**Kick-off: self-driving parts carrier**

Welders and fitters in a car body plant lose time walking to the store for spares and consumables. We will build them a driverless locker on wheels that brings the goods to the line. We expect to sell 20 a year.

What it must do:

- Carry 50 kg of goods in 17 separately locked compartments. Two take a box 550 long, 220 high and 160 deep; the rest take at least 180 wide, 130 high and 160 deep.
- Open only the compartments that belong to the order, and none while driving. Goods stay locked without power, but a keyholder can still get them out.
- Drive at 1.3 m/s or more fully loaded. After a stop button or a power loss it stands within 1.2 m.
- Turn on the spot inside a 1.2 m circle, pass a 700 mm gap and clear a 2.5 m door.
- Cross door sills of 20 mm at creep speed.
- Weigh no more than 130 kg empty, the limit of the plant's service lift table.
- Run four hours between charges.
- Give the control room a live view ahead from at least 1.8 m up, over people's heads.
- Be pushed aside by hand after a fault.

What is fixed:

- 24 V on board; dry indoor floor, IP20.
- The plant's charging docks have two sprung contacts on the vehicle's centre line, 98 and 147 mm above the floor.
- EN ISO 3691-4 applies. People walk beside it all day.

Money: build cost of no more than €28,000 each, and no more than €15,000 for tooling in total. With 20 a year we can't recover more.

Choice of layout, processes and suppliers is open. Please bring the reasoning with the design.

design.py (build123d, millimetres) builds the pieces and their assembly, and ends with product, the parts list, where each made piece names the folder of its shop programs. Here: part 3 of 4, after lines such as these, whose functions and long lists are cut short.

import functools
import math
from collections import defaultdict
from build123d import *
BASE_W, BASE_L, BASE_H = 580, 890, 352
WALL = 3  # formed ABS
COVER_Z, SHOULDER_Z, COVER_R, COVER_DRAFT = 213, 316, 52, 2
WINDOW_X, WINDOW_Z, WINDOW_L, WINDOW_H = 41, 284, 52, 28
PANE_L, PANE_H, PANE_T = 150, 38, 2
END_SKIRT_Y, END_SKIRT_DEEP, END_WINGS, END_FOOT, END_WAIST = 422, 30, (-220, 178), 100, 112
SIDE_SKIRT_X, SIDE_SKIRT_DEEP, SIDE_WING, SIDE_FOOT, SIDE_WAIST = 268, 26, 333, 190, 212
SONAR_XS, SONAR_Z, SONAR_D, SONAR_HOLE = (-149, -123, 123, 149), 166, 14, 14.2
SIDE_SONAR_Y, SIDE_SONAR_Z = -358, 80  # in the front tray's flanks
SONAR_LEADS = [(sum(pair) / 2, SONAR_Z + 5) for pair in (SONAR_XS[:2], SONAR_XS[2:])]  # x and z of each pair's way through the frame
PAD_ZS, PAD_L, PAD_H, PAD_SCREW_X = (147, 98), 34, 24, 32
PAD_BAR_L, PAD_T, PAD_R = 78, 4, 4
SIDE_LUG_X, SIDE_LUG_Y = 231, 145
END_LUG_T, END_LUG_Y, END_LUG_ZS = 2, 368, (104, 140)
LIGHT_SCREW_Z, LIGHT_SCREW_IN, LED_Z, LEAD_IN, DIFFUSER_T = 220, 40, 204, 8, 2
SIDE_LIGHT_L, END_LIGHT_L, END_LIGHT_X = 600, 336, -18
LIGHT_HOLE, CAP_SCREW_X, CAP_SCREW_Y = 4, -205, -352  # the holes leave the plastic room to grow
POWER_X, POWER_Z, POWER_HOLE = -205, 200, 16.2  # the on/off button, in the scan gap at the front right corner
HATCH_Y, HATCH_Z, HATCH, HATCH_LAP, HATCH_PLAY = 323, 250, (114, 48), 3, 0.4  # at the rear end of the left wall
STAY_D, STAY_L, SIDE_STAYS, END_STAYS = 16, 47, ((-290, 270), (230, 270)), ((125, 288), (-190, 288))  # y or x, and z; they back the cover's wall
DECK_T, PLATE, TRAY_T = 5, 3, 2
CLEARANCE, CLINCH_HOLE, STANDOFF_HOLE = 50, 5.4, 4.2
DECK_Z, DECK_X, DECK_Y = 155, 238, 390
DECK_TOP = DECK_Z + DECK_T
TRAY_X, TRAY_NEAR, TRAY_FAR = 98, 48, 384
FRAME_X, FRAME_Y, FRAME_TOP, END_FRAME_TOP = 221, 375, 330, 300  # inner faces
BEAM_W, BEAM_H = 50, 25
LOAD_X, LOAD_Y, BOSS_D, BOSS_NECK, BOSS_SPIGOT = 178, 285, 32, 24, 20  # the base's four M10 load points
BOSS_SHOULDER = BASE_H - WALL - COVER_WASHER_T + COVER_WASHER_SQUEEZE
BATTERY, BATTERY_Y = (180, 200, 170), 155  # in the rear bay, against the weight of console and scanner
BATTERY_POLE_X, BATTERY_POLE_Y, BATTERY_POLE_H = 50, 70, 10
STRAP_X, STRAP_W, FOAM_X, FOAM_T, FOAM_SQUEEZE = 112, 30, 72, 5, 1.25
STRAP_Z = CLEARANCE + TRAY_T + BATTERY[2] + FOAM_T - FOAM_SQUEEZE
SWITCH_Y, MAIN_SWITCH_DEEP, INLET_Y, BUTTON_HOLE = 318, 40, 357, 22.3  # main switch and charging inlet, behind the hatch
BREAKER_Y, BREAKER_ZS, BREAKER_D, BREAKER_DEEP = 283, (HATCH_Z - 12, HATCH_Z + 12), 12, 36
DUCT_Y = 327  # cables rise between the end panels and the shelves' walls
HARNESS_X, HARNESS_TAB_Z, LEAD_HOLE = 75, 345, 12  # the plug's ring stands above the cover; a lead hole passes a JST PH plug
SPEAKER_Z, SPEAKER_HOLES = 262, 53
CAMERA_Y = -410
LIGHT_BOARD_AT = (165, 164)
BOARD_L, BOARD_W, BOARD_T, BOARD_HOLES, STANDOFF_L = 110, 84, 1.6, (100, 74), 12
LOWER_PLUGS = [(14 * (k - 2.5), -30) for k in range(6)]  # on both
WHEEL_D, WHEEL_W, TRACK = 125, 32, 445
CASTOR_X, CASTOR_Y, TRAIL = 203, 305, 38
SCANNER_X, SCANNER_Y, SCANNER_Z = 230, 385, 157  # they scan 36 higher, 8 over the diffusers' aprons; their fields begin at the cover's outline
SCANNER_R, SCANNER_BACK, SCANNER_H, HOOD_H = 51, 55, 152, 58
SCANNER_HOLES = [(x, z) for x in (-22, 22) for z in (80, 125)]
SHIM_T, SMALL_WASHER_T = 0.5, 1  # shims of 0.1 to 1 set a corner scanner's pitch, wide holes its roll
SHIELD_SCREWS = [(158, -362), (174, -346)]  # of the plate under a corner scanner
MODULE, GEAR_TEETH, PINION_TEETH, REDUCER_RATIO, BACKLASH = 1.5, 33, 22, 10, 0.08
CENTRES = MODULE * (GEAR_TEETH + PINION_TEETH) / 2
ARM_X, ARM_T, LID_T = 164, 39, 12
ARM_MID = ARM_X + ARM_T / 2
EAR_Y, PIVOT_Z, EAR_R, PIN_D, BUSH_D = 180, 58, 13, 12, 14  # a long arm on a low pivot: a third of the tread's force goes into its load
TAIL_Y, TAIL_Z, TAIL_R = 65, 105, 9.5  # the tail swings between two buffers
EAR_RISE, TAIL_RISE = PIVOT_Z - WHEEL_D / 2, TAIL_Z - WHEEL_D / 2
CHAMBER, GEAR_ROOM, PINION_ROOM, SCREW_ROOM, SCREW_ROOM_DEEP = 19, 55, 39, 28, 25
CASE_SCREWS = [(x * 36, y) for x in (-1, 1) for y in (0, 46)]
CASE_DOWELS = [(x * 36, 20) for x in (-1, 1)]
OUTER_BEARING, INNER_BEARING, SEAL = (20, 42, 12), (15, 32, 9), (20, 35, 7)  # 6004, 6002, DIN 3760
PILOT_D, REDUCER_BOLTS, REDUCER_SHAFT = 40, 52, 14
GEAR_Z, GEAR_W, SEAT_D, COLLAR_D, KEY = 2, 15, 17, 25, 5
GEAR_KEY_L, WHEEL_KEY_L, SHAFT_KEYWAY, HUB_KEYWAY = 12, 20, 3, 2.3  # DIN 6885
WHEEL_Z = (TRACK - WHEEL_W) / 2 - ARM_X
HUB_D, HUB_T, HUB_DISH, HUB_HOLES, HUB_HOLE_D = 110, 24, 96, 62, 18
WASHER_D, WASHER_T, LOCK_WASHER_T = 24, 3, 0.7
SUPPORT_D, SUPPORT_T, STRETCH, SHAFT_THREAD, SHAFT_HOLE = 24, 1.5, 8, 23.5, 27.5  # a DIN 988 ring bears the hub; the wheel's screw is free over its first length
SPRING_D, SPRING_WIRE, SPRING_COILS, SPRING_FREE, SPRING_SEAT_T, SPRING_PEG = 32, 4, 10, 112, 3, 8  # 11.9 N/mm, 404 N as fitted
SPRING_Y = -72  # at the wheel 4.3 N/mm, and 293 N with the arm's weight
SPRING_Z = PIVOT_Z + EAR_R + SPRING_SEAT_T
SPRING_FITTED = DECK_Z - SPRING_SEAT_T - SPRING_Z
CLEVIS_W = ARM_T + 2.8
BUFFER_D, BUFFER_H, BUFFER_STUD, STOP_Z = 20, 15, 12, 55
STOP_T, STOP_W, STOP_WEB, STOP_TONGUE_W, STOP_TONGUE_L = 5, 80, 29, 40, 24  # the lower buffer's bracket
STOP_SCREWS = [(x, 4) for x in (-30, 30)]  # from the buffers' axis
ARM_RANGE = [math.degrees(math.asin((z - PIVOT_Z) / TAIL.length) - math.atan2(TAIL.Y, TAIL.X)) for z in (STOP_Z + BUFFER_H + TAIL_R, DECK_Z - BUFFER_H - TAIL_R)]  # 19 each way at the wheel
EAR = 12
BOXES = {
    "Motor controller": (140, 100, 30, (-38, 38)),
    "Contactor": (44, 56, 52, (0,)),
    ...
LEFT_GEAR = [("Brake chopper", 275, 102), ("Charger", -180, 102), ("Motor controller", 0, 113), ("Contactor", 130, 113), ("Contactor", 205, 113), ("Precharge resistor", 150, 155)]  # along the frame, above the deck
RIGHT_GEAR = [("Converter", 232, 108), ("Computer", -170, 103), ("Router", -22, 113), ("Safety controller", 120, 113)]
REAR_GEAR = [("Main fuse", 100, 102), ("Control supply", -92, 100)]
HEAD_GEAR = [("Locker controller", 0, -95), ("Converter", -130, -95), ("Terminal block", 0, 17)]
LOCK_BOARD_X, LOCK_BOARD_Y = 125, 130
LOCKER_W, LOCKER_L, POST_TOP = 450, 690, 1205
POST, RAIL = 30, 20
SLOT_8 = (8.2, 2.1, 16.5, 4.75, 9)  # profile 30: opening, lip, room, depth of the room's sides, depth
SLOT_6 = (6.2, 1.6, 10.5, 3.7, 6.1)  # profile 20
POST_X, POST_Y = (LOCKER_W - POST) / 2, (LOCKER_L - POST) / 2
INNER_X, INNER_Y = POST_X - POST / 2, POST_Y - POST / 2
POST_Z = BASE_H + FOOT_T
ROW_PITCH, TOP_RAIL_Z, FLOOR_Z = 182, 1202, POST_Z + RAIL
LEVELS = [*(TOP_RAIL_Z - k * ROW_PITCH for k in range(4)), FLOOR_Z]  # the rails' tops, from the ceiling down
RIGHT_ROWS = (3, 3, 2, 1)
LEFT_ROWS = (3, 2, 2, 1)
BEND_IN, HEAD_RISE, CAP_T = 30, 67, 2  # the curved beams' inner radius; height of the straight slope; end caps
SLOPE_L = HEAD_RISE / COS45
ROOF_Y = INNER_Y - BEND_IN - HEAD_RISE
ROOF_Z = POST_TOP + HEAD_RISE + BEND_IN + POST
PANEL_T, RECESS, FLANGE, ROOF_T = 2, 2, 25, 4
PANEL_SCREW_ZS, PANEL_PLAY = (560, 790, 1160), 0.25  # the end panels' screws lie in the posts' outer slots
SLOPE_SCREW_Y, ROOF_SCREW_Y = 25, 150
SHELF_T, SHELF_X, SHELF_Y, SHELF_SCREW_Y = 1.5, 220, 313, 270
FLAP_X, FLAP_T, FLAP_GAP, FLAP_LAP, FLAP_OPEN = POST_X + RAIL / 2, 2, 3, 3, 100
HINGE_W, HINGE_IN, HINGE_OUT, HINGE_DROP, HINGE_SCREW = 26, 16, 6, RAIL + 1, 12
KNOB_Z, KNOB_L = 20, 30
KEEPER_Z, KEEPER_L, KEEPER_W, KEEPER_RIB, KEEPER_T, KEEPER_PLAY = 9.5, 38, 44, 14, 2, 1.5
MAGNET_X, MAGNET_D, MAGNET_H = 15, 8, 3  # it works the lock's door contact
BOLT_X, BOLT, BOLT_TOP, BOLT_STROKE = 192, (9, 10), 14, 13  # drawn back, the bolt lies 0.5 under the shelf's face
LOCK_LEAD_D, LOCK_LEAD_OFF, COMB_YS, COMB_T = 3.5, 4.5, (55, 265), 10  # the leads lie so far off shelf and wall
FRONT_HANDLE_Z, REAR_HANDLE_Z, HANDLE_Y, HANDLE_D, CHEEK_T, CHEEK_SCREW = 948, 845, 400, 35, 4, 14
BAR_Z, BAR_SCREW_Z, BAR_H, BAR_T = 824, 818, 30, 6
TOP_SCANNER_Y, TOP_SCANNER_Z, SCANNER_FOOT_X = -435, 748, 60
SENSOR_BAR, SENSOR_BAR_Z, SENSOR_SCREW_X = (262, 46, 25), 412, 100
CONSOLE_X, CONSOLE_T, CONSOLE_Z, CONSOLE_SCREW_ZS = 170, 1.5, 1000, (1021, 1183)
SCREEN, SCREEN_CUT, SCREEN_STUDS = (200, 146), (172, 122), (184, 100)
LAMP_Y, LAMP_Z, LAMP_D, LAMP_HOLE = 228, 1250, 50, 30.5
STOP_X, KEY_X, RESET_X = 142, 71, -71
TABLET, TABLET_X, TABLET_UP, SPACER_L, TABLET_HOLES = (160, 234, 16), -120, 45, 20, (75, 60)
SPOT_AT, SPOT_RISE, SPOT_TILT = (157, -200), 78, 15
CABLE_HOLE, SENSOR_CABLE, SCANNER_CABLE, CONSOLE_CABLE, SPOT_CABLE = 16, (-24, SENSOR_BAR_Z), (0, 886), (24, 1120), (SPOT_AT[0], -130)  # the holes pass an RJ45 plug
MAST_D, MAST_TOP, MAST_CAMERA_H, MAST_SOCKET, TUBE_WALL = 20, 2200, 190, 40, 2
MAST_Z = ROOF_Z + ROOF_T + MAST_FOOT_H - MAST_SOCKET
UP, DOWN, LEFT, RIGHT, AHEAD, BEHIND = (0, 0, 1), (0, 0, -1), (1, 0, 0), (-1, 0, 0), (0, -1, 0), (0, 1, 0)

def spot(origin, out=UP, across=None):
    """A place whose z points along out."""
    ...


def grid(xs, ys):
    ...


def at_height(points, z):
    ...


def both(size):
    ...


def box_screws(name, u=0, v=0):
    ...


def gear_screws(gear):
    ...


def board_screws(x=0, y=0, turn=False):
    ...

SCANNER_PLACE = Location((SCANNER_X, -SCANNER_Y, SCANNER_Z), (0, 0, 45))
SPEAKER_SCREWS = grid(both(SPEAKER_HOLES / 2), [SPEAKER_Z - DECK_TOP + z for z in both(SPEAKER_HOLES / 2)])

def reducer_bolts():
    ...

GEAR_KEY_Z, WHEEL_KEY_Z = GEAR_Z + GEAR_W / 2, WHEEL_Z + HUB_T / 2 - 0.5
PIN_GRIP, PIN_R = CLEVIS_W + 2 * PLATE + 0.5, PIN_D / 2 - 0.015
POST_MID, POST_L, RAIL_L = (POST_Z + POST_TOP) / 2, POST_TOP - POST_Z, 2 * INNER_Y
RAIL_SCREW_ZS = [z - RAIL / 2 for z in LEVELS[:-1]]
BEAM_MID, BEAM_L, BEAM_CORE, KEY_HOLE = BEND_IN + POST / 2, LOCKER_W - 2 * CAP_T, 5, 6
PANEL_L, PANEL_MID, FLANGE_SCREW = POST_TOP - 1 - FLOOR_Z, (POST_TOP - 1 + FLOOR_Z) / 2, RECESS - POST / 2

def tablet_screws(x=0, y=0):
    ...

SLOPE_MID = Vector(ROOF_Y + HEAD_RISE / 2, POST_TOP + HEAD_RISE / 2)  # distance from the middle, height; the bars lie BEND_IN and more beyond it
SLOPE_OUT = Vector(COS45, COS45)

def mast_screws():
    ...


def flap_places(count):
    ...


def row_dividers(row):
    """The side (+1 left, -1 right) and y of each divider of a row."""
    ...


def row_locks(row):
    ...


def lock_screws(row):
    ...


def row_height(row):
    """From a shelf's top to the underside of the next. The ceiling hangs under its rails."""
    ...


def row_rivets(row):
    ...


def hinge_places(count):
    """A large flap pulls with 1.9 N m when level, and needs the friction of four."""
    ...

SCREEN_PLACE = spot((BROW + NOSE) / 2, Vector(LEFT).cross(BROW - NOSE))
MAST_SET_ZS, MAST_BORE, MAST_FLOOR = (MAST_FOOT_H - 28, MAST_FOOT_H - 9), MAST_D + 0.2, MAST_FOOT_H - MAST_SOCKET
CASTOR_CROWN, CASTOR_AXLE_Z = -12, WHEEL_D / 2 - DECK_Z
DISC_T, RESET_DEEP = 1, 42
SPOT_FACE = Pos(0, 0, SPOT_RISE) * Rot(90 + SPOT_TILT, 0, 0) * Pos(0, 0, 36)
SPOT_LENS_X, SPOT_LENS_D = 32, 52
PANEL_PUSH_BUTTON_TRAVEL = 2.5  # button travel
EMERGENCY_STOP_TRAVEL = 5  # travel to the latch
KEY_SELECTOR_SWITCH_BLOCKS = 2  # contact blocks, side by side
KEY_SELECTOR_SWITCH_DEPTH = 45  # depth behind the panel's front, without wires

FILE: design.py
def make_key_selector_switch_contacts():
    deep = KEY_SELECTOR_SWITCH_DEPTH - 20
    with BuildPart() as block:
        with Locations((0, 0, -16)):
            Box(30, 34, 8)  # carrier, clamped on the barrel
        with Locations((0, 0, -14)):
            Cylinder(11.05, 4, mode=Mode.SUBTRACT)
        with Locations((0, 0, -20 - deep / 2)):
            with GridLocations(20, 1, KEY_SELECTOR_SWITCH_BLOCKS, 1):
                Box(9.8, 40, deep)
        with Locations((0, 0, -KEY_SELECTOR_SWITCH_DEPTH)):
            with GridLocations(20, 30, KEY_SELECTOR_SWITCH_BLOCKS, 2):
                Cylinder(3.3, 8, mode=Mode.SUBTRACT)
        with Locations((0, 0, -KEY_SELECTOR_SWITCH_DEPTH + 3)):
            with GridLocations(20, 30, KEY_SELECTOR_SWITCH_BLOCKS, 2):
                Cylinder(2.9, 2)  # terminal screws
                with Locations((0, 0, -1)):
                    Box(5, 0.8, 1.2, mode=Mode.SUBTRACT)
        with Locations((0, 0, -KEY_SELECTOR_SWITCH_DEPTH + 8)):
            with GridLocations(20, 40, KEY_SELECTOR_SWITCH_BLOCKS, 2):
                Box(5, 8, 4, mode=Mode.SUBTRACT)  # wire entries
    return block.part


# ---------------------------------------------------------------- where each copy goes, in the order of assembly
#
# Screws without a lock nut are set with medium threadlocker.
# Main switch, charging inlet and both breakers lie behind the hatch. Skirts and end panels unscrew from outside, and a drive comes out from below.
# For battery and electrics the locker (four bolts, one plug) lifts off by its handles, then the cover; the locker's own control gear lies under the roof.
# Without power, a key through the rail winds a lock's bolt back.

PLACES, BODIES = defaultdict(list), defaultdict(list, chassis=[])
ORDER, JOINS, JOINTS, STOPS, COUPLES, DRIVES, SPRINGS, WHEELS, CABLES = ([] for _ in range(9))
HOME, TURNED = Location(), Rot(0, 0, 180)
SIDES = {"left": HOME, "right": TURNED}
ENDS = {"front": HOME, "rear": TURNED}


def point(frame, *xyz):
    return [round(v, 3) for v in (frame * Pos(*xyz)).position]


def way(frame, direction=UP):
    return [round(v, 5) for v in (frame * Pos(direction)).position - frame.position]


def copy(piece, place, body="chassis"):
    PLACES[piece].append(place)
    BODIES[body].append(name := f"{piece}-{len(PLACES[piece])}")
    return name


def copies(piece, shape):
    return [place * shape for place in PLACES[piece]]


def put(steps, names, come=None, travel=100, then=()):
    """One step of the order; then lists further moves on the way out."""
    moves = {"path": [[v * travel for v in come], *then]} if then else {"from": come, "travel": travel}
    steps.append({"put": names, **(moves if come and steps else {})})
    return names


def fit(steps, piece, place, come=UP, travel=100, body="chassis", then=()):
    """One copy, which comes along a direction of its own coordinates."""
    return put(steps, [copy(piece, place, body)], way(place, come), travel, then)[0]


def fit_all(steps, piece, frame, points, out=UP, body="chassis", travel=50, then=()):
    """Screws, nuts and the like at points of a frame, coming from out."""
    return put(steps, [copy(piece, frame * spot(p, out), body) for p in points], way(frame, out), travel, then)


def fit_unit(steps, pieces, place, come=UP, travel=100):
    return put(steps, [copy(piece, place) for piece in pieces], way(place, come), travel)


def slot_nuts(steps, slot, frame, points, out, along, travel):
    """Hammer nuts under points of a profile's face, slid in along its slot."""
    lip = (SLOT_8 if slot == 8 else SLOT_6)[1]
    put(steps, [copy(f"Slot nut {slot}", frame * spot(p, out, along) * Pos(0, 0, -lip)) for p in points], way(frame, along), travel)


def mount(name, steps, come, travel, then=(), into=ORDER):
    """Puts in what was built aside."""
    ORDER.append({"group": name, "steps": steps})
    put(into, [f"@{name}"], come, travel, then)


def join(kind, host, *others):
    JOINS.extend([other, host, kind] for other in others)


def hinge(name, on, frame, axis=UP, **more):
    JOINTS.append({"name": name, "type": "hinge", "on": on, "moves": name, "at": point(frame, 0, 0, 0), "axis": way(frame, axis), **more})


def fit_with_nuts(steps, piece, place, face, points, t, come, travel=100):
    """A piece of stainless sheet; face lies on one side of it, and the press-in nuts on the other."""
    sheet = fit(group := [], piece, place)
    join("press", sheet, *fit_all(group, "Hard clinch nut M4", face, at_height(points, -t), DOWN, travel=10))
    mount(sheet.lower(), group, come, travel, into=steps)
    return sheet


def fit_box(wall, name, u, v, screw="Screw M4x8", then=()):
    fit(ORDER, name, wall * Pos(u, v), travel=30, then=then)
    fit_all(ORDER, screw, wall, at_height(box_screws(name, u, v), 2), travel=70 if then else 15, then=then)


def fit_end_screw(steps, end, body, screw):
    """Clamps a keyed hub on its shaft."""
    for piece, z in (("End washer", 0), ("Lock washer", WASHER_T), (screw, WASHER_T + LOCK_WASHER_T)):
        fit(steps, piece, end * Pos(0, 0, z), body=body)


def fit_board(piece, place):
    """On its four standoffs; place lies on the underside of the sheet that holds them."""
    fit(ORDER, piece, place * Pos(0, 0, STANDOFF_L), travel=25)
    fit_all(ORDER, "Screw M3x6", place, at_height(board_screws(), STANDOFF_L + BOARD_T), travel=15)


LIFT = (0, 0, 220)  # out of the chassis
LIGHT_BOARD_PLACE = Location((*LIGHT_BOARD_AT, DECK_Z), (0, 0, 90))
CEILING_Z = TOP_RAIL_Z - RAIL - SHELF_T
LOCK_BOARD_PLACES = [Pos(x, LOCK_BOARD_Y, CEILING_Z) for x in both(LOCK_BOARD_X)]
SIDE_WALL = spot((FRAME_X, 0, DECK_TOP), RIGHT, AHEAD)
REAR_WALL = spot((0, FRAME_Y, DECK_TOP), AHEAD)
CAMERA_WALL = spot((0, CAMERA_Y, WINDOW_Z), AHEAD)
HARNESS_PLACE = Pos(HARNESS_X, -DUCT_Y, HARNESS_TAB_Z - PLATE)


def stay_places():
    """On the frames' outer faces."""
    sides = [spot((FRAME_X + PLATE, y, z), LEFT) for y, z in SIDE_STAYS]
    ends = [spot((x, -FRAME_Y - PLATE, z), AHEAD) for x, z in END_STAYS]
    return [(f"{name.title()} frame-1", turn * place) for turns, places in ((SIDES, sides), (ENDS, ends)) for name, turn in turns.items() for place in places]


def weld_chassis():
    """TIG fillets, stitched."""
    deck = fit(ORDER, "Deck", Pos(0, 0, DECK_Z))
    join("press", deck, *fit_all(ORDER, "Hard standoff M3x12", LIGHT_BOARD_PLACE, board_screws()))
    for end, turn in ENDS.items():
        bay = fit(steps := [], f"{end.title()} tray", turn * Pos(0, -(TRAY_NEAR + TRAY_FAR) / 2, CLEARANCE))
        for side in both(1):
            join("press", bay, *fit_all(steps, "Hard clinch nut M4", turn, [(side * (TRAY_X - TRAY_T), -END_LUG_Y, z) for z in END_LUG_ZS], (-side, 0, 0)))
        mount(f"{end} tray", steps, DOWN, 100)
        join("weld", deck, bay)
    join("weld", deck, *put(ORDER, [copy("Clevis", Pos(x, -EAR_Y, PIVOT_Z)) for x in both(ARM_MID)], DOWN))
    nuts = {"left": gear_screws(LEFT_GEAR), "right": gear_screws(RIGHT_GEAR)}
    sides = [fit_with_nuts(ORDER, f"{side.title()} frame", turn * SIDE_WALL, turn * SIDE_WALL, nuts[side], PLATE, UP) for side, turn in SIDES.items()]
    for y in both(LOAD_Y):
        beam = fit(ORDER, "Cross beam", Pos(0, y, FRAME_TOP))
        join("weld", beam, *sides, *fit_all(ORDER, "Load boss", HOME, at_height(grid(both(LOAD_X), [y]), FRAME_TOP)))
    wall = Pos(0, -FRAME_Y, DECK_TOP)
    ends = [fit(ORDER, "Front frame", wall, travel=200), fit_with_nuts(ORDER, "Rear frame", TURNED * wall, REAR_WALL, SPEAKER_SCREWS + gear_screws(REAR_GEAR), PLATE, UP)]
    join("weld", deck, *sides, *ends)
    for side, end in zip(sides, ends[::-1]):
        join("weld", side, end)
    join("weld", ends[0], fit_with_nuts(ORDER, "Camera bracket", spot((0, -FRAME_Y - PLATE, WINDOW_Z), AHEAD), CAMERA_WALL, box_screws("Depth camera"), TRAY_T, AHEAD))
    for frame, place in stay_places():
        join("weld", frame, fit(ORDER, "Cover stay", place))


def fit_drive(side, turn):
    arm, wheel, pinion, rotor = (f"{side} {part}" for part in ("arm", "wheel", "pinion", "rotor"))
    case = turn * spot((ARM_X, 0, WHEEL_D / 2), LEFT)
    axle, flange = case * Rot(0, 0, 90), case * Pos(0, CENTRES, -LID_T)
    output = flange * Rot(0, 0, 180 / PINION_TEETH - 90)  # a gap of the pinion faces a tooth of the gear
    sign = way(turn, LEFT)[0]
    x, pivot = sign * ARM_MID, (-sign * EAR_Y, EAR_RISE)
    key = lambda frame, d, z: frame * spot((d / 2 - SHAFT_KEYWAY, 0, z), LEFT, UP)
    bearing = lambda name, z: [copy(f"{name} outer ring", case * Pos(0, 0, z), arm), copy(f"{name} inner ring", case * Pos(0, 0, z), wheel)]

    body = fit(steps := [], "Drive arm" if sign > 0 else "Right drive arm", case, body=arm)
    join("press", body, *put(steps, [copy("Dowel 4x16", case * Pos(*p, -8), arm) for p in CASE_DOWELS], way(case, DOWN), 25))
    for z, out in ((0, DOWN), (ARM_T, UP)):
        join("press", body, *fit_all(steps, "Pivot bush", case, [(*pivot, z)], out, arm))

    shaft = fit(bench := [], "Wheel shaft", axle, body=wheel)  # both bearings are pressed on by their inner rings, then all slides into the arm
    fit(bench, "Key 5x12", key(axle, SEAT_D, GEAR_KEY_Z), travel=10, body=wheel)
    gear = fit(bench, "Wheel gear", axle * Pos(0, 0, GEAR_Z), DOWN, 40, wheel)
    fit(bench, "Gear spacer", axle, DOWN, 30, wheel)
    small = put(bench, bearing("Bearing 6002", -INNER_BEARING[2]), way(case, DOWN), 30)
    large = put(bench, bearing("Bearing 6004", CHAMBER), way(case), 60)
    join("press", shaft, small[1], large[1])
    mount(f"{side} shaft", bench, way(case, DOWN), 90, into=steps)

    fit(bench := [], "Gear lid", case, body=arm)  # the lid with gearmotor and pinion slides on over dowels and bearing
    motor = [copy(piece, flange, arm) for piece in ("Reducer housing", "Motor stator", "Motor brake", "Motor encoder")]
    carrier, spinner = copy("Reducer output", output, pinion), copy("Motor rotor", flange, rotor)
    put(bench, [*motor, carrier, spinner], way(case, DOWN))
    fit_all(bench, "Cap screw M5x16", case, at_height(reducer_bolts(), -5.5), body=arm)
    fit(bench, "Key 5x12", key(output, REDUCER_SHAFT, LID_T + GEAR_KEY_Z), travel=10, body=pinion)
    driver = fit(bench, "Pinion", output * Pos(0, 0, LID_T + GEAR_Z), body=pinion)
    fit_end_screw(bench, output * Pos(0, 0, LID_T + GEAR_Z + GEAR_W), pinion, "Screw M6x16")
    mount(f"{side} lid", bench, way(case, DOWN), 60, into=steps)
    fit_all(steps, "Cap screw M5x20", case, at_height(CASE_SCREWS, -LID_T), DOWN, arm, 28)
    join("press", body, fit(steps, "Shaft seal", case * spot((0, 0, ARM_T), DOWN), DOWN, body=arm))

    fit(steps, "Support ring", axle * Pos(0, 0, WHEEL_Z - SUPPORT_T), body=wheel)
    fit(steps, "Key 5x20", key(axle, SEAT_D, WHEEL_KEY_Z), travel=10, body=wheel)
    tyred = []
    hub, tread = (fit(tyred, piece, axle * Pos(0, 0, WHEEL_Z), body=wheel) for piece in ("Wheel hub", "Tread"))
    join("overmould", hub, tread)  # on a blasted and primed rim
    mount(wheel, tyred, way(case), 60, into=steps)
    fit_end_screw(steps, axle * Pos(0, 0, WHEEL_Z + HUB_T), wheel, "Screw M6x25")
    fit(steps, "Spring seat", Pos(x, SPRING_Y, SPRING_Z - SPRING_SEAT_T), body=arm)
    spring = fit(steps, "Drive spring", Pos(x, SPRING_Y, SPRING_Z))
    fit(steps, "Spring seat", spot((x, SPRING_Y, DECK_Z), DOWN), DOWN)

    upper = fit_all(ORDER, "Buffer", HOME, [(x, TAIL_Y, DECK_Z)], DOWN)[0]
    fit(ORDER, "Nut M6", Pos(x, TAIL_Y, DECK_TOP), travel=200)
    mount(f"{side} drive", steps, DOWN, 200)  # a jack holds it up against its spring until pin and stop are in
    pin = case * spot((*pivot, (ARM_T + CLEVIS_W) / 2 + PLATE), DOWN, (0, 1, 0))
    fit(ORDER, "Pivot pin", pin, DOWN)
    fit(ORDER, "E-clip 10", pin * Pos(0, 0, PIN_GRIP), RIGHT, 25)
    fit(steps := [], "Stop bracket", Pos(x, TAIL_Y, STOP_Z))
    lower = fit_all(steps, "Buffer", HOME, [(x, TAIL_Y, STOP_Z)])[0]
    fit_all(steps, "Nut M6", HOME, [(x, TAIL_Y, STOP_Z - STOP_T)], DOWN)
    mount(f"{side} stop", steps, BEHIND, 18, then=[(0, 0, -120)])
    fit_all(ORDER, "Screw M5x10", Pos(x, TAIL_Y), at_height(STOP_SCREWS, DECK_Z - STOP_T), DOWN)

    hinge(arm, "chassis", Pos(x, -EAR_Y, PIVOT_Z), LEFT, range=ARM_RANGE)  # it falls to its lower stop over a dip in the floor
    STOPS.extend({"joint": arm, "at": angle, "between": [body, buffer]} for angle, buffer in zip(ARM_RANGE, (lower, upper)))
    SPRINGS.append({"copy": spring, "from": [arm, [x, SPRING_Y, SPRING_Z]], "to": ["chassis", [x, SPRING_Y, SPRING_Z + SPRING_FITTED]]})
    hinge(wheel, arm, Pos(sign * TRACK / 2, 0, WHEEL_D / 2), LEFT)
    for name in (pinion, rotor):
        hinge(name, arm, Pos(sign * ARM_X, 0, WHEEL_D / 2 + CENTRES), LEFT)
    COUPLES.append({"follows": pinion, "drive": wheel, "ratio": -GEAR_TEETH / PINION_TEETH, "between": [driver, gear]})
    COUPLES.append({"follows": rotor, "drive": pinion, "ratio": REDUCER_RATIO, "between": [spinner, carrier], "unit": True})
    # 0.68 N m at 3,500 rpm and 12 A, by 15 and 90%. The peak, at the controller's 30 A, is for a sill of 20 mm below 0.3 m/s
    DRIVES.append({"joint": wheel, "by": [motor[1], spinner], "rated": 9, "peak": 22, "speed": 1375, "brake": True})
    WHEELS.append([wheel, tread])


def fit_castors():
    for k, (x, y) in enumerate(grid(both(CASTOR_X), both(CASTOR_Y)), 1):
        place, swivel, wheel = Location((x, y, DECK_Z), (0, 0, -90)), f"swivel {k}", f"castor wheel {k}"
        axle = place * spot((-TRAIL, 0, CASTOR_AXLE_Z), BEHIND)
        parts = put(ORDER, [copy("Castor stem", place), copy("Castor fork", place, swivel), copy("Castor wheel", axle, wheel)], DOWN)
        hinge(swivel, "chassis", place)
        hinge(wheel, swivel, axle)
        WHEELS.append([wheel, parts[2]])
    for piece, z in (("Washer M12", DECK_TOP), ("Nut M12", DECK_TOP + 2.5)):
        for y in both(CASTOR_Y):
            fit_all(ORDER, piece, HOME, at_height(grid(both(CASTOR_X), [y]), z), travel=30, then=[(0, -y / 4, 0), LIFT])


SCANNER = ("Scanner housing", "Scanner hood", "Scanner plug")


def fit_skirts():
    for side, turn in SIDES.items():
        steps = []
        shell = fit(steps, "Side skirt", turn * spot((SIDE_SKIRT_X, 0, 0), LEFT))
        join("glue", shell, *put(steps, [copy("Side lug", turn * Pos(SIDE_LUG_X, y, DECK_Z)) for y in both(SIDE_LUG_Y)], way(turn, RIGHT)))
        mount(f"{side} skirt", steps, way(turn, LEFT), 100)
        fit_all(ORDER, "Screw M5x8", turn, at_height(grid([SIDE_LUG_X], both(SIDE_LUG_Y)), DECK_Z - PLATE), DOWN)
    for end, turn in ENDS.items():
        steps, face = [], turn * spot((0, -END_SKIRT_Y, 0), AHEAD)
        shell = fit(steps, f"{end.title()} skirt", face)
        lugs = [copy("End lug", turn * Location((x, -END_LUG_Y, sum(END_LUG_ZS) / 2), (0, 180 * (x < 0), 0))) for x in both(TRAY_X)]
        join("glue", shell, *put(steps, lugs, way(turn, BEHIND)))
        if end == "front":
            put(steps, [copy("Charging pad", face * Pos(0, z, -WALL)) for z in PAD_ZS], BEHIND)
            fit_all(steps, "Screw M3x6", face, grid(both(PAD_SCREW_X), PAD_ZS))
            join("glue", shell, *fit_all(steps, "Sonar", face, grid(SONAR_XS, [SONAR_Z])))
        mount(f"{end} skirt", steps, way(turn, AHEAD), 100)
        for side in both(1):
            fit_all(ORDER, "Screw M4x6", turn, [(side * (TRAY_X + END_LUG_T), -END_LUG_Y, z) for z in END_LUG_ZS], (side, 0, 0), travel=200)


def fit_scanners():
    for turn in ENDS.values():
        scanner = turn * SCANNER_PLACE
        behind = lambda y: [(x, SCANNER_BACK + y, z) for x, z in SCANNER_HOLES]
        fit_all(ORDER, "Shim ring", scanner, behind(SHIM_T), AHEAD, travel=150)
        fit_unit(ORDER, SCANNER, scanner, AHEAD)
        fit_all(ORDER, "Washer M5", scanner, behind(SHIM_T + PLATE), BEHIND, travel=15)
        fit_all(ORDER, "Screw M5x12", scanner, behind(SHIM_T + PLATE + SMALL_WASHER_T), BEHIND, travel=15)
        fit(ORDER, "Scanner shield", turn * Pos(SCANNER_X, -SCANNER_Y, DECK_Z), AHEAD, 120)
        fit_all(ORDER, "Screw M5x8", turn, at_height(SHIELD_SCREWS, DECK_Z - PLATE), DOWN, travel=150)

def fit_electrics():
    fit_all(ORDER, "Lead grommet", HOME, [(x, -FRAME_Y - PLATE, z) for x, z in SONAR_LEADS], AHEAD)
    for side in both(1):
        join("glue", "Front tray-1", fit(ORDER, "Sonar", spot((side * TRAY_X, SIDE_SONAR_Y, SIDE_SONAR_Z), (side, 0, 0)), travel=200))
    fit_skirts()
    fit_board("Light board", LIGHT_BOARD_PLACE)
    fit_box(CAMERA_WALL, "Depth camera", 0, 0, "Screw M4x6")
    for box in REAR_GEAR:
        fit_box(REAR_WALL, *box, then=[(0, -130, 0), LIFT])
    fit(ORDER, "Speaker", REAR_WALL * Pos(0, SPEAKER_Z - DECK_TOP), travel=150, then=[LIFT])
    fit_all(ORDER, "Screw M4x8", REAR_WALL, at_height(SPEAKER_SCREWS, 2), travel=150, then=[LIFT])
    fit(ORDER, "Harness socket", HARNESS_PLACE, DOWN, 60, then=[(0, 110, 0), LIFT])
    fit(ORDER, "Ring nut M22", HARNESS_PLACE * Pos(0, 0, PLATE))
    for turn, gear in ((HOME, LEFT_GEAR), (TURNED, RIGHT_GEAR)):
        for name, u, v in gear:
            clear_of_beam = [way(turn, (0, math.copysign(70, u), 0)), LIFT] if abs(u) + BOXES[name][0] / 2 + EAR > LOAD_Y - BEAM_W / 2 else ()
            fit_box(turn * SIDE_WALL, name, u, v, then=clear_of_beam)


def fit_service():
    """What the hand reaches: main switch, inlet and breakers behind the hatch, and the on/off button."""
    devices = [("Main switch", 22, SWITCH_Y, HATCH_Z), ("Charging inlet", 22, INLET_Y, HATCH_Z), *(("Breaker", BREAKER_D, BREAKER_Y, z) for z in BREAKER_ZS)]
    for piece, d, y, z in devices[::-1]:
        place = spot((FRAME_X, y, z), LEFT)
        fit(ORDER, piece, place, DOWN, 25, then=[LIFT] if piece == "Charging inlet" else [(-50, 0, 0), (0, -110, 0), LIFT])
        fit(ORDER, f"Ring nut M{d}", place * Pos(0, 0, PLATE))
    button = spot((POWER_X, -FRAME_Y - PLATE - 2, POWER_Z), AHEAD)
    put(ORDER, [copy("Start button", button), copy("Start button cap", button, "start button")], AHEAD)
    fit(ORDER, "Start button nut", button * Pos(0, 0, -PLATE), DOWN, 35, then=[(30, 0, 0), LIFT])
    JOINTS.append({"name": "start button", "type": "slide", "on": "chassis", "moves": "start button", "at": point(button, 0, 0, 0), "axis": BEHIND, "range": [0, PANEL_PUSH_BUTTON_TRAVEL], "holds_by": "hand"})


def fit_battery():
    fit(ORDER, "Battery", Pos(0, BATTERY_Y, CLEARANCE + TRAY_T), travel=320)
    strap = fit(steps := [], "Battery strap", Pos(0, BATTERY_Y, DECK_TOP))
    join("glue", strap, *put(steps, [copy("Foam pad", Pos(x, BATTERY_Y, STRAP_Z)) for x in both(FOAM_X)], DOWN))
    mount("strap", steps, UP, 200)
    fit_all(ORDER, "Screw M5x8", HOME, at_height(grid(both(STRAP_X), [BATTERY_Y]), DECK_TOP + TRAY_T))


def fit_lights():
    walls = {"Side": (Location((FRAME_X + PLATE, 0, LIGHT_SCREW_Z), (90, 0, 0)), SIDE_LIGHT_L), "End": (spot((END_LIGHT_X, -FRAME_Y - PLATE, LIGHT_SCREW_Z), RIGHT, AHEAD), END_LIGHT_L)}
    for (side, turn), end in zip(SIDES.items(), ENDS):
        fit(ORDER, "Button cap" if end == "front" else "Corner cap", turn * Pos(-FRAME_X - PLATE, -FRAME_Y - PLATE, DECK_TOP), travel=10, then=[way(turn, (-70, -70, 0))])
        fit_all(ORDER, "Screw M3x6", turn, [(CAP_SCREW_X, -FRAME_Y - PLATE - 2, LIGHT_SCREW_Z)], AHEAD)
        fit_all(ORDER, "Screw M3x6", turn, [(-FRAME_X - PLATE - 2, CAP_SCREW_Y, LIGHT_SCREW_Z)], RIGHT)
        for (name, (wall, length)), host in zip(walls.items(), (side, end)):
            join("glue", f"{host.title()} frame-1", fit(ORDER, f"{name} LED strip", turn * wall * Pos(0, LED_Z - LIGHT_SCREW_Z), LEFT))
            fit(ORDER, f"{name} diffuser", turn * wall, LEFT)
            fit_all(ORDER, "Screw M3x6", turn * wall, [(DIFFUSER_T, 0, z) for z in both(length / 2 - LIGHT_SCREW_IN)], LEFT)


def fit_cover():
    for _, place in stay_places():
        fit(ORDER, "Buffer", place * Pos(0, 0, STAY_L))
    fit_all(ORDER, "Cover washer", HOME, at_height(grid(both(LOAD_X), both(LOAD_Y)), BOSS_SHOULDER))
    steps, place = [], Pos(0, 0, COVER_Z)
    cover = fit(steps, "Top cover", place)
    inside = place * Location((0, -BASE_L / 2, 0), (90 - COVER_DRAFT, 0, 0)) * Pos(0, WINDOW_Z - COVER_Z, -WALL - PANE_T)
    join("glue", cover, fit(steps, "Camera pane", inside, DOWN, 30), fit(steps, "Short foam guard", place), fit(steps, "Long foam guard", place))
    mount("cover", steps, UP, 200)
    wall = place * Location((BASE_W / 2, HATCH_Y, 0), (0, -COVER_DRAFT, 0)) * spot((0, 0, HATCH_Z - COVER_Z), LEFT)
    join("snap", cover, fit(ORDER, "Hatch", wall, travel=40))
    fit(ORDER, "Harness plug", HARNESS_PLACE)


def fit_posts(end, turn):
    """Two posts on their feet, with the nuts for all that they carry; springs keep the nuts in place."""
    handle = FRONT_HANDLE_Z if end == "front" else REAR_HANDLE_Z
    for side in both(1):
        x = side * POST_X
        post = fit(steps := [], "Post", turn * Pos(x, -POST_Y, POST_MID))
        slot_nuts(steps, 8, turn, [(side * LOCKER_W / 2, -POST_Y, handle + z) for z in both(CHEEK_SCREW)], (side, 0, 0), UP, POST_L)
        if end == "front":
            slot_nuts(steps, 8, turn, [(x, -LOCKER_L / 2, z) for z in (BAR_SCREW_Z, *CONSOLE_SCREW_ZS)], AHEAD, UP, POST_L)
        foot = Location((x, -POST_Y, BASE_H), (0, 0, 180)) if side < 0 else Location((x, -POST_Y, POST_Z), (180, 0, 0))
        put(steps, [copy("Foot", turn * foot)], DOWN)
        fit_all(steps, "Screw M8x20", turn, [(x, -POST_Y, BASE_H)], DOWN)
        mount(post.lower(), steps, UP, 100)
    fit_all(ORDER, "Screw M10x20", turn, at_height(grid(both(LOAD_X), [-LOAD_Y]), POST_Z))


def fit_end_panel(end, turn):
    """It goes on once the cables lie in their combs."""
    face = turn * spot((0, RECESS - LOCKER_L / 2, PANEL_MID), AHEAD)
    sheet = fit(steps := [], f"{end.title()} panel", face)
    at = lambda x: [(x, -POST_Y, z) for z in PANEL_SCREW_ZS]
    for side in both(1):
        join("press", sheet, *fit_all(steps, "Clinch nut M4", turn, at(side * (INNER_X - PANEL_PLAY - PANEL_T)), (-side, 0, 0)))
    if end == "front":
        fit_all(steps, "Panel grommet", face, [(x, z - PANEL_MID) for x, z in (SCANNER_CABLE, CONSOLE_CABLE)])
        join("glue", *fit_unit(steps, ("Sensor bar", "Sensor window"), face * Pos(0, SENSOR_BAR_Z - PANEL_MID)))
        fit_all(steps, "Screw M4x8", face, [(x, SENSOR_BAR_Z - PANEL_MID, -PANEL_T) for x in both(SENSOR_SCREW_X)], DOWN)
    mount(f"{end} panel", steps, way(turn, AHEAD), 140)
    for side in both(1):
        fit_all(ORDER, "Cap screw M4x25", turn, at(side * (LOCKER_W / 2 - SLOT_8[4])), (side, 0, 0))


def rail_with_nuts(steps, turn, row, count):
    """The rail over a row, with the nuts of its hinges and of the sheet that it carries."""
    z = LEVELS[row]
    fit(steps, "Rail", turn * spot((POST_X, 0, z - RAIL / 2), BEHIND), LEFT)
    slot_nuts(steps, 6, turn, [(FLAP_X, y + dy, z - RAIL / 2) for y in flap_places(count) for dy in hinge_places(count)], LEFT, BEHIND, RAIL_L)
    slot_nuts(steps, 6, turn, [(POST_X, y, z - RAIL * (row == 0)) for y in both(SHELF_SCREW_Y)], UP if row else DOWN, BEHIND, RAIL_L)


def fit_row(row):
    """A shelf with its locks and walls, then the rails over it."""
    z, steps, last = LEVELS[row + 1], [], row == len(RIGHT_ROWS) - 1
    sheet = fit(steps, ("Top shelf", "Second shelf", "Third shelf", "Floor shelf")[row], Pos(0, 0, z))
    for side, y in row_locks(row):
        name, place = f"bolt {flap_number(side, row, y)}", Location((side * BOLT_X, y, z), (0, 0, 180 * (side < 0)))
        case, bolt = put(steps, [copy("Lock case", place), copy("Lock bolt", place, name)], DOWN, 40)
        JOINTS.append({"name": name, "type": "slide", "on": "chassis", "moves": name, "at": point(place, 0, 0, 0), "axis": DOWN, "range": [0, BOLT_STROKE]})
        DRIVES.append({"joint": name, "by": [case, bolt], "rated": 40, "peak": 60, "speed": 15, "brake": False})  # it frees a flap that 50 N press on; the worm keeps the bolt where it stands
    fit_all(steps, "Countersunk screw M3x6", HOME, at_height(lock_screws(row), z + SHELF_T))
    fit(steps, ("Top spine", "Spine", "Spine", "Floor spine")[row], Pos(0, 0, z + SHELF_T))
    if walls := [copy("Divider" if row else "Top divider", Location((0, y, z + SHELF_T), (0, 0, 180 * (side < 0)))) for side, y in row_dividers(row)]:
        put(steps, walls, UP)
    fit_all(steps, "Blind rivet", HOME, at_height(row_rivets(row), z + 2 * SHELF_T))
    high = z + row_height(row) / 2
    join("glue", sheet, *fit_all(steps, "Lock comb", HOME, at_height(grid(both(LOCK_BOARD_X), COMB_YS), z), DOWN))
    join("glue", sheet, *fit_all(steps, "Lock comb", HOME, [(x, SHELF_Y, high) for x in both(LOCK_BOARD_X)], BEHIND))
    join("glue", sheet, fit(steps, "Front comb", spot((0, -SHELF_Y, high), AHEAD)))
    mount(sheet.lower(), steps, UP, POST_TOP - z + 30)
    fit_all(ORDER, "Screw M5x30" if last else "Screw M4x6", HOME, at_height(grid(both(POST_X), both(SHELF_SCREW_Y)), z + SHELF_T))

    counts = (LEFT_ROWS[row], RIGHT_ROWS[row])
    if row:
        for (side, turn), count in zip(SIDES.items(), counts):
            rail_with_nuts(steps := [], turn, row, count)
            mount(f"{side} rail {row}", steps, way(turn, LEFT), 60)
    else:
        ceiling = fit(steps := [], "Ceiling", Pos(0, 0, CEILING_Z))
        for place in LOCK_BOARD_PLACES:
            join("press", ceiling, *fit_all(steps, "Standoff M3x12", place, board_screws()))
        join("press", ceiling, *fit_all(steps, "Clinch nut M4", HOME, at_height(gear_screws(HEAD_GEAR), CEILING_Z), DOWN))
        for turn, count in zip(SIDES.values(), counts):
            rail_with_nuts(steps, turn, row, count)
        fit_all(steps, "Screw M4x6", HOME, at_height(grid(both(POST_X), both(SHELF_SCREW_Y)), CEILING_Z), DOWN)
        mount("ceiling", steps, UP, 60)
    for turn in ENDS.values():
        fit_all(ORDER, "Cap screw M5x35", turn, [(x, SLOT_8[4] - LOCKER_L / 2, RAIL_SCREW_ZS[row]) for x in both(POST_X)], AHEAD, travel=60)


def flap_number(side, row, y):
    """1 to 9 on the right and 10 to 17 on the left, row by row as they are read."""
    rows = LEFT_ROWS if side > 0 else RIGHT_ROWS
    return sum(RIGHT_ROWS) * (side > 0) + sum(rows[:row]) + 1 + sum(side * other < side * y for other in flap_places(rows[row]))


SLOPE_FACE = SLOPE_MID + SLOPE_OUT * (BEND_IN + POST)
SLOPE = spot((0, -SLOPE_FACE.X, SLOPE_FACE.Y), (0, -1, 1))  # the front slope: z out of the bars' faces, y uphill
SLOPE_PANEL = SLOPE * Pos(0, 0, -RECESS)
LAMP_PANEL = spot((LOCKER_W / 2 - RECESS, 0, POST_TOP), LEFT)


def fit_lamp(steps, place):
    fit_unit(steps, ("Lamp base", "Lamp dome"), place)
    fit(steps, "Ring nut M30", place * spot((0, 0, -PANEL_T), DOWN), travel=25)


def fit_head():
    """Built in a jig, then slid onto the heads of four screws in the posts."""
    steps, lip = [], SLOT_8[1]
    put(steps, [copy("Roof bar", spot((x, 0, ROOF_Z - POST / 2), BEHIND)) for x in both(POST_X)])
    for z, out in ((ROOF_Z, UP), (ROOF_Z - POST, DOWN)):
        slot_nuts(steps, 8, HOME, at_height(grid(both(POST_X), both(ROOF_SCREW_Y)), z), out, BEHIND, 2 * ROOF_Y)
    for end, turn in ENDS.items():
        slope = turn * SLOPE
        put(steps, [copy("Slope bar", slope * spot((x, 0, -POST / 2), BEHIND)) for x in both(POST_X)], way(slope))
        slot_nuts(steps, 8, slope, [(x, 0, -POST) for x in both(POST_X)], DOWN, AHEAD, SLOPE_L)
        for side in both(1):
            slot_nuts(steps, 8, slope, [(side * INNER_X, y, -POST / 2) for y in both(SLOPE_SCREW_Y)], (-side, 0, 0), AHEAD, SLOPE_L)
        fit(steps, f"{end.title()} slope", turn * SLOPE_PANEL)
        for side in both(1):
            fit_all(steps, "Screw M5x10", slope, [(side * (INNER_X - PANEL_T), y, -POST / 2) for y in both(SLOPE_SCREW_Y)], (-side, 0, 0))
    for turn in SIDES.values():
        fit(steps, "Lamp panel", turn * LAMP_PANEL)
    fit_all(steps, "Screw M5x10", HOME, at_height(grid(both(POST_X), both(ROOF_SCREW_Y)), ROOF_Z - POST - PANEL_T), DOWN)
    for turn in ENDS.values():
        fit_all(steps, "Screw M5x10", turn * SLOPE, [(x, 0, -POST - PANEL_T) for x in both(POST_X)], DOWN)
        for end in both(1):
            fit_all(steps, "Screw M8x20", turn * SLOPE, [(x, end * (SLOPE_L / 2 + lip), -POST / 2) for x in both(POST_X)], (0, end, 0), travel=22)
        fit_all(steps, "Screw M8x20", turn, [(x, -ROOF_Y - lip, ROOF_Z - POST / 2) for x in both(POST_X)], AHEAD, travel=22)
    seats = [spot((0, BEND_IN - INNER_Y, POST_TOP), RIGHT, AHEAD), spot((0, -ROOF_Y, POST_TOP + HEAD_RISE), RIGHT, (0, -1, 1))]
    beams = {fit(steps, "Curved beam", turn * seat, travel=LOCKER_W + 20): turn * seat for turn in ENDS.values() for seat in seats}
    for turn in SIDES.values():
        for y in both(LAMP_Y):
            fit_lamp(steps, turn * LAMP_PANEL * Pos(y, LAMP_Z - POST_TOP))
    for end, turn in ENDS.items():
        face, name = turn * SLOPE_PANEL, f"{end} stop button"
        fit_lamp(steps, face)
        fit(steps, "Stop disc", face * Pos(STOP_X, 0))
        stop = face * Pos(STOP_X, 0, DISC_T)
        button = put(steps, [copy("Stop button", stop), copy("Stop head", stop, name)], way(face))
        fit(steps, "Stop nut", face * Pos(STOP_X, 0), DOWN, 50)
        fit(steps, "Stop contacts", stop, DOWN, 50)
        JOINTS.append({"name": name, "type": "slide", "on": "chassis", "moves": name, "at": point(stop, 0, 0, 0), "axis": way(stop, DOWN), "range": [0, EMERGENCY_STOP_TRAVEL], "holds_by": button})
        key, name = face * Pos(KEY_X, 0), f"{end} key"
        switch = put(steps, [copy("Key switch", key), copy("Key switch lock", key, name)], way(face))
        hinge(name, "chassis", key, range=[-90, 0], holds_by=switch)
        fit(steps, "Key switch nut", key, DOWN, 50)
        join("press", switch[0], fit(steps, "Key switch contacts", key, DOWN, 50))  # their carrier latches onto the barrel
    fit(steps, "Reset button", TURNED * SLOPE_PANEL * Pos(RESET_X, 0))
    fit_all(steps, "Ring nut M22", TURNED * SLOPE_PANEL, [(RESET_X, 0, -PANEL_T)], DOWN)
    fit(steps, "Panel grommet", SLOPE_PANEL * Pos(TABLET_X, 0))
    fit_all(steps, "Spacer 8x20", SLOPE_PANEL, tablet_screws(TABLET_X))
    fit(steps, "Tablet plate", SLOPE_PANEL * Pos(TABLET_X, TABLET_UP, SPACER_L))
    fit_unit(steps, ("Tablet case", "Tablet", "Tablet screen"), SLOPE_PANEL * Pos(TABLET_X, TABLET_UP, SPACER_L + PANEL_T))
    fit_all(steps, "Screw M4x30", SLOPE_PANEL, at_height(tablet_screws(TABLET_X), -PANEL_T), DOWN)
    fit_all(ORDER, "Screw M8x12", HOME, at_height(grid(both(POST_X), both(POST_Y)), POST_TOP + lip))
    mount("head", steps, LEFT, LOCKER_W + 80)
    for beam, place in beams.items():
        for end in both(1):
            join("glue", beam, fit(ORDER, "Beam cap", place * Pos(0, 0, end * (BEAM_L + CAP_T) / 2), (0, 0, end)))


def fit_roof():
    for place in LOCK_BOARD_PLACES:
        fit_board("Lock board", place)
    for box in HEAD_GEAR:
        fit_box(Pos(0, 0, CEILING_Z + SHELF_T), *box, "Screw M4x6")
    steps, top = [], Pos(0, 0, ROOF_Z + ROOF_T)
    fit(steps, "Roof", Pos(0, 0, ROOF_Z))
    fit(steps, "Roof grommet", spot((0, 0, ROOF_Z), DOWN))
    fit(steps, "Mast foot", top)
    fit_all(steps, "Screw M5x12", HOME, at_height(mast_screws(), ROOF_Z), DOWN)
    lamp = top * Pos(SPOT_AT)
    put(steps, [copy("Spotlight", lamp), *(copy("Spot lens", lamp * SPOT_FACE * Pos(x, 0)) for x in both(SPOT_LENS_X))], UP)
    fit_all(steps, "Nut M8", HOME, [(*SPOT_AT, ROOF_Z)], DOWN)
    fit(steps, "Roof grommet", top * Pos(SPOT_CABLE))
    mount("roof", steps, UP, 30, then=[(0, 80, 0), LIFT])
    fit_all(ORDER, "Screw M5x10", top, grid(both(POST_X), both(ROOF_SCREW_Y)))
    fit(ORDER, "Mast", Pos(0, 0, MAST_Z))
    fit_all(ORDER, "Set screw M5x6", top, [(0, -MAST_D / 2 - 6, z) for z in MAST_SET_ZS], AHEAD, travel=20)
    fit(ORDER, "Mast camera", Pos(0, 0, MAST_TOP - MAST_CAMERA_H))
    fit_all(ORDER, "Set screw M5x6", HOME, [(0, -MAST_D / 2 - 6, MAST_TOP - MAST_CAMERA_H + MAST_SOCKET / 2)], AHEAD)


CONSOLE_PLACE = Pos(0, -LOCKER_L / 2, CONSOLE_Z)
TOP_SCANNER_PLACE = Pos(0, TOP_SCANNER_Y, TOP_SCANNER_Z)


def fit_fittings():
    steps, screen = [], CONSOLE_PLACE * SCREEN_PLACE
    shell = fit(steps, "Console", CONSOLE_PLACE)
    join("weld", shell, fit(steps, "Left console cheek", CONSOLE_PLACE * Pos(CONSOLE_X, 0), LEFT), fit(steps, "Right console cheek", CONSOLE_PLACE * Pos(-CONSOLE_X, 0), RIGHT))
    join("glue", *fit_unit(steps, ("Touch panel", "Touch glass"), screen))
    fit_all(steps, "Nut M4", screen, at_height(grid(both(SCREEN_STUDS[0] / 2), both(SCREEN_STUDS[1] / 2)), -CONSOLE_T), DOWN, travel=10)
    mount("console", steps, AHEAD, 100)
    fit_all(ORDER, "Screw M5x10", HOME, [(x, -LOCKER_L / 2 - CONSOLE_T, z) for x, z in grid(both(POST_X), CONSOLE_SCREW_ZS)], AHEAD)

    steps, bar = [], spot((0, -LOCKER_L / 2 - BAR_T, BAR_Z), AHEAD)
    fit(ORDER, "Scanner bar", bar * Pos(0, 0, -BAR_T))
    fit_all(ORDER, "Screw M5x12", bar, grid(both(POST_X), [BAR_SCREW_Z - BAR_Z]))
    fit(steps, "Scanner bracket", bar)
    fit_unit(steps, SCANNER, TOP_SCANNER_PLACE, AHEAD)
    fit_all(steps, "Screw M5x10", TOP_SCANNER_PLACE, [(x, SCANNER_BACK + PANEL_T, z) for x, z in SCANNER_HOLES], BEHIND)
    mount("top scanner", steps, AHEAD, 100)
    fit_all(ORDER, "Screw M5x8", bar, at_height(grid(both(SCANNER_FOOT_X), [0]), PANEL_T))

    for (end, turn), z in zip(ENDS.items(), (FRONT_HANDLE_Z, REAR_HANDLE_Z)):
        steps = []
        tube = fit(steps, "Handle tube", turn * spot((0, -HANDLE_Y, z), LEFT))
        join("weld", tube, *(fit(steps, "Handle cheek", turn * spot((side * LOCKER_W / 2, -POST_Y, z), (side, 0, 0), AHEAD)) for side in both(1)))
        mount(f"{end} handle", steps, way(turn, AHEAD), 100)
        for side in both(1):
            fit_all(ORDER, "Screw M5x10", turn, [(side * (LOCKER_W / 2 + CHEEK_T), -POST_Y, z + dz) for dz in both(CHEEK_SCREW)], (side, 0, 0))


def hang_flap(side, row, y):
    count, number = (LEFT_ROWS if side > 0 else RIGHT_ROWS)[row], flap_number(side, row, y)
    name, steps, inner = f"flap {number}", [], spot((side * FLAP_X, y, LEVELS[row + 1]), (side, 0, 0), (0, side, 0))
    axis = inner * Pos(0, LEVELS[row] - LEVELS[row + 1] - HINGE_DROP, HINGE_OUT)
    sheet = fit(steps, f"{('Large', 'Medium', 'Small')[count - 1]} flap", inner, body=name)
    join("press", sheet, *fit_all(steps, "Clinch nut M4", axis, at_height(grid(hinge_places(count), [-HINGE_SCREW]), -HINGE_OUT), DOWN, name))
    angle = fit(steps, ("Large keeper", "Medium keeper", "Keeper")[count - 1], inner, DOWN, body=name)
    join("glue", sheet, angle)
    join("glue", angle, *fit_all(steps, "Magnet 8x3", inner, [(MAGNET_X, KEEPER_Z, BOLT_X - FLAP_X)], BEHIND, name, 300))
    fit(steps, "Knob", inner * Pos(0, KNOB_Z, FLAP_T), body=name)
    fit_all(steps, "Screw M4x12", inner, [(0, KNOB_Z, -KEEPER_T)], DOWN, name)
    mount(name, steps, UP, 5, then=[(side * 80, 0, 0)])
    for x in hinge_places(count):
        leaves = put(ORDER, [copy("Hinge frame leaf", axis * Pos(x, 0)), copy("Hinge flap leaf", axis * Pos(x, 0), name)], way(axis), 30)
    screws = [copy("Screw M4x10", axis * Pos(x, HINGE_DROP - RAIL / 2, -1.5)) for x in hinge_places(count)]
    put(ORDER, screws + [copy("Screw M4x8", axis * Pos(x, -HINGE_SCREW), name) for x in hinge_places(count)], way(axis), 30)
    hinge(name, "chassis", axis, RIGHT, range=[0, FLAP_OPEN], after={f"bolt {number}": BOLT_STROKE}, holds_by=leaves)
    STOPS.append({"joint": name, "at": FLAP_OPEN, "between": leaves})


def assemble():
    weld_chassis()
    for side, turn in SIDES.items():
        fit_drive(side, turn)
    fit_scanners()
    fit_castors()
    fit_electrics()
    fit_lights()
    fit_service()
    fit_battery()
    fit_cover()
    for end, turn in ENDS.items():
        fit_posts(end, turn)
    put(ORDER, [copy("Sill", spot((x, 0, FLOOR_Z - RAIL / 2), AHEAD)) for x in both(POST_X)], UP, POST_L)
    for row in reversed(range(len(RIGHT_ROWS))):
        fit_row(row)
    fit_head()
    fit_roof()
    for end, turn in ENDS.items():
        fit_end_panel(end, turn)
    fit_fittings()
    for row in reversed(range(len(RIGHT_ROWS))):
        for side, y in row_locks(row):
            hang_flap(side, row, y)


# ---------------------------------------------------------------- cables
#
# Rails
#   battery       21 to 29.4 V, 40 Ah, through the 50 A fuse and the main switch; 6 mm2 leads
#   drives        battery through contactors 2 and 1 in series to the motor controller: 2 x 12 A rated, 2 x 30 A in the motors at a sill.
#                 Contactor 2 closes first and charges the controller with 1.3 A through the resistor across contactor 1; the chopper clamps at 31 V
#   24 V control  battery through breaker 1, 12 A, and the regulated control supply, 8 A, to the light board, which fuses router,
#                 safety controller, converter, locker and the motor controller's logic; so logic and encoders stay alive in a stop
#   19 V          the base's converter, 3 A, for the computer; its USB ports give 5 V to the depth camera
#   5 V           the locker's converter, 3 A, for the tablet; each board regulates its own
#   29.4 V        inlet or pads through the charger, 10 A, 2.5 mm2 and breaker 2, 12 A, to the main fuse; it also runs the controls when the pack is flat
# Who drives or reads what
#   motors                          motor controller, by an 8-core cable each; CAN to the computer
#   encoders                        one channel of each to the motor controller, the other to the safety controller's motion monitor
#   brakes and contactor coils      safety controller
#   three scanners                  safety controller; the two corner scans go on to the computer through the router
#   stop buttons, keys, reset       terminal block, harness, safety controller; each stop button and key has two channels, on a 2-core cable each
#   charger and the inlet's pilot   safety controller: no drive while a plug is in or the pads carry current
#   battery                         CAN to the computer: charge, current and temperature
#   start button                    control supply, which tells the computer to shut down before it switches off
#   LED strips and sonars           light board, on RS-485 to the computer
#   17 locks with their contacts    the two lock boards, on RS-485 to the locker controller; lamps and spotlight likewise.
#                                   Door and bolt contact lie in series from pin 3 of a lock's plug to ground: low is shut and bolted
#   touch panel, sensor bar, mast   locker controller, on Ethernet through the harness to the router
# Rules of the controls
#   After a stop at a sill it backs off, if the way behind is clear, and runs up again at 0.3 m/s.
#   It speeds up at 1 m/s2 at most and reverses at 0.3 m/s. A scanner's field ramps it down at 1.5 m/s2, with the contactors closed.
#   A stop button, or a ramp that is missed, drops contactors and brakes: 120 N at each tread, which grips down to a friction of 0.47.
#   A key lifts the brakes for pushing only at standstill and only if its NO and NC contacts agree; over 0.8 m/s they fall in again.
#   No lock is freed unless the wheels stand. A bolt stays drawn back until its flap's magnet has returned, and the wheels wait for all 17 bolts.
# Combs hold the cables in the locker. Plugs on the leads, and the ties that bundle them in base and head, aren't drawn

BLACK, RED, GREY, YELLOW = "black rubber", "red plastic", "grey plastic", "yellow plastic"
BEND = 3.5  # the radius of a cable's bends, in diameters


def port(place, at=(0, 0, 0), out=UP, body="chassis"):
    """Where a cable leaves a unit, and which way."""
    return Vector(point(place, *at)), Vector(way(place, out)), body


def on(name, at, out=UP, body="chassis"):
    piece, number = name.split("-")
    return port(PLACES[piece][int(number) - 1], at, out, body)


def terminal(name, along):
    _, width, high, _ = BOXES[name.split("-")[0]]
    return on(name, (along, 6 - width / 2, high - 8) if width > 40 else (along, 0, high))


def plug(name, at, pin=0):
    return on(name, (at[0] + pin, at[1], BOARD_T))


def draw_cable(d, finish, corners, body="chassis"):
    """Straight from corner to corner, with each bend rounded. Its first end and first bend move with the body."""
    runs = [(b - a).normalized() for a, b in zip(corners, corners[1:])]
    through = [(corners[0], runs[0])]
    for corner, before, after in zip(corners[1:], runs, runs[1:]):
        if (half := math.radians(before.get_angle(after)) / 2) > 0.01:
            reach, bulge = BEND * d * math.tan(half), BEND * d * (1 / math.cos(half) - 1)
            through += [(corner - before * reach, before), (corner + (after - before).normalized() * bulge, (before + after).normalized()), (corner + after * reach, after)]
    through.append((corners[-1], runs[-1]))
    through = [p for k, p in enumerate(through) if k == 0 or (p[0] - through[k - 1][0]).length > 0.05]
    CABLES.append({"d": d, "finish": finish, "through": [[body if k < 4 else "chassis", [round(v, 2) for v in at], [round(v, 4) for v in along]] for k, (at, along) in enumerate(through)]})


def lay(d, finish, start, end, route, lead=()):
    """The route names the axes that the cable runs along in turn, each with the place of its bend, or else as far as the end lies."""
    corners = [start[0], *lead]
    if not lead and max(map(abs, start[1])) < 0.99:  # off a slope
        corners.append(start[0] + start[1] * (BEND * d + 2))
    for move in route.split():
        here, axis = list(corners[-1]), "xyz".index(move[0])
        here[axis] = float(move[1:] or tuple(end[0])[axis])
        corners.append(Vector(here))
    draw_cable(d, finish, [*corners, end[0]], start[2])


def pole(x, dx=0, dy=0):
    return on("Battery-1", (x + dx, BATTERY_POLE_Y + dy, BATTERY[2] + BATTERY_POLE_H))


def lay_power():
    motor, fuse, supply, charger = "Motor controller-1", "Main fuse-1", "Control supply-1", "Charger-1"
    switch = lambda x, y: on("Main switch-1", (x, y, -MAIN_SWITCH_DEEP), DOWN)
    breaker = lambda number, x: on(f"Breaker-{number}", (x, 0, -BREAKER_DEEP), DOWN)
    lay(6, RED, pole(BATTERY_POLE_X), terminal(fuse, -26), "z x116 y322 x")
    lay(6, RED, terminal(fuse, 26), switch(12, 12), "y288 z220 y z")
    lay(6, RED, switch(-4, -12), terminal("Contactor-2", 11), "x146 z294 y z")
    lay(6, RED, terminal("Contactor-2", -11), terminal("Contactor-1", 11), "x152 y")
    lay(6, RED, terminal("Contactor-1", -11), terminal(motor, 58), "x154 z294 y z")
    lay(6, BLACK, pole(-BATTERY_POLE_X, 4, -2), terminal(motor, 47), "z272 x168 y z")
    lay(2, RED, terminal("Precharge resistor-1", 20), terminal("Contactor-1", 5.5), "x162 y z")
    lay(2, RED, terminal("Precharge resistor-1", -20), terminal("Contactor-1", -5.5), "x186 y-144 x166 y z")
    lay(6, BLACK, terminal("Brake chopper-1", 0), terminal(motor, 36), "x126 y")
    lay(4, RED, switch(-12, -4), breaker(1, 5), "x166 y258 z290 y z")
    lay(4, RED, breaker(1, -5), terminal(supply, 32), "x158 z x")
    lay(4, BLACK, pole(-BATTERY_POLE_X, -2, 5), terminal(supply, 20), "z262 x-100 z x")
    lay(6, BLACK, terminal(supply, 6), plug("Light board-1", LOWER_PLUGS[0]), "y260 z276 x-42 z192 x126 y x")
    lay(7, BLACK, on("Charging inlet-1", (0, 0, -16), DOWN), terminal(charger, -60), "x154 z300 y z")
    lay(4, RED, on("Charging pad-1", (0, -8, -PAD_T), DOWN), terminal(charger, 60), "y-304 z200 x138 y z")
    lay(4, BLACK, on("Charging pad-2", (0, 0, -PAD_T), DOWN), terminal(charger, 50), "y-378 x70 y-326 z290 x140 y z")
    lay(4, RED, terminal(fuse, 16), breaker(2, 5), "y324 z290 x148 z y")
    lay(4, RED, breaker(2, -5), terminal(charger, -44), "x166 z200 y z")
    lay(4, BLACK, pole(-BATTERY_POLE_X, -4, -4), terminal(charger, -30), "z266 y250 z x156 y")
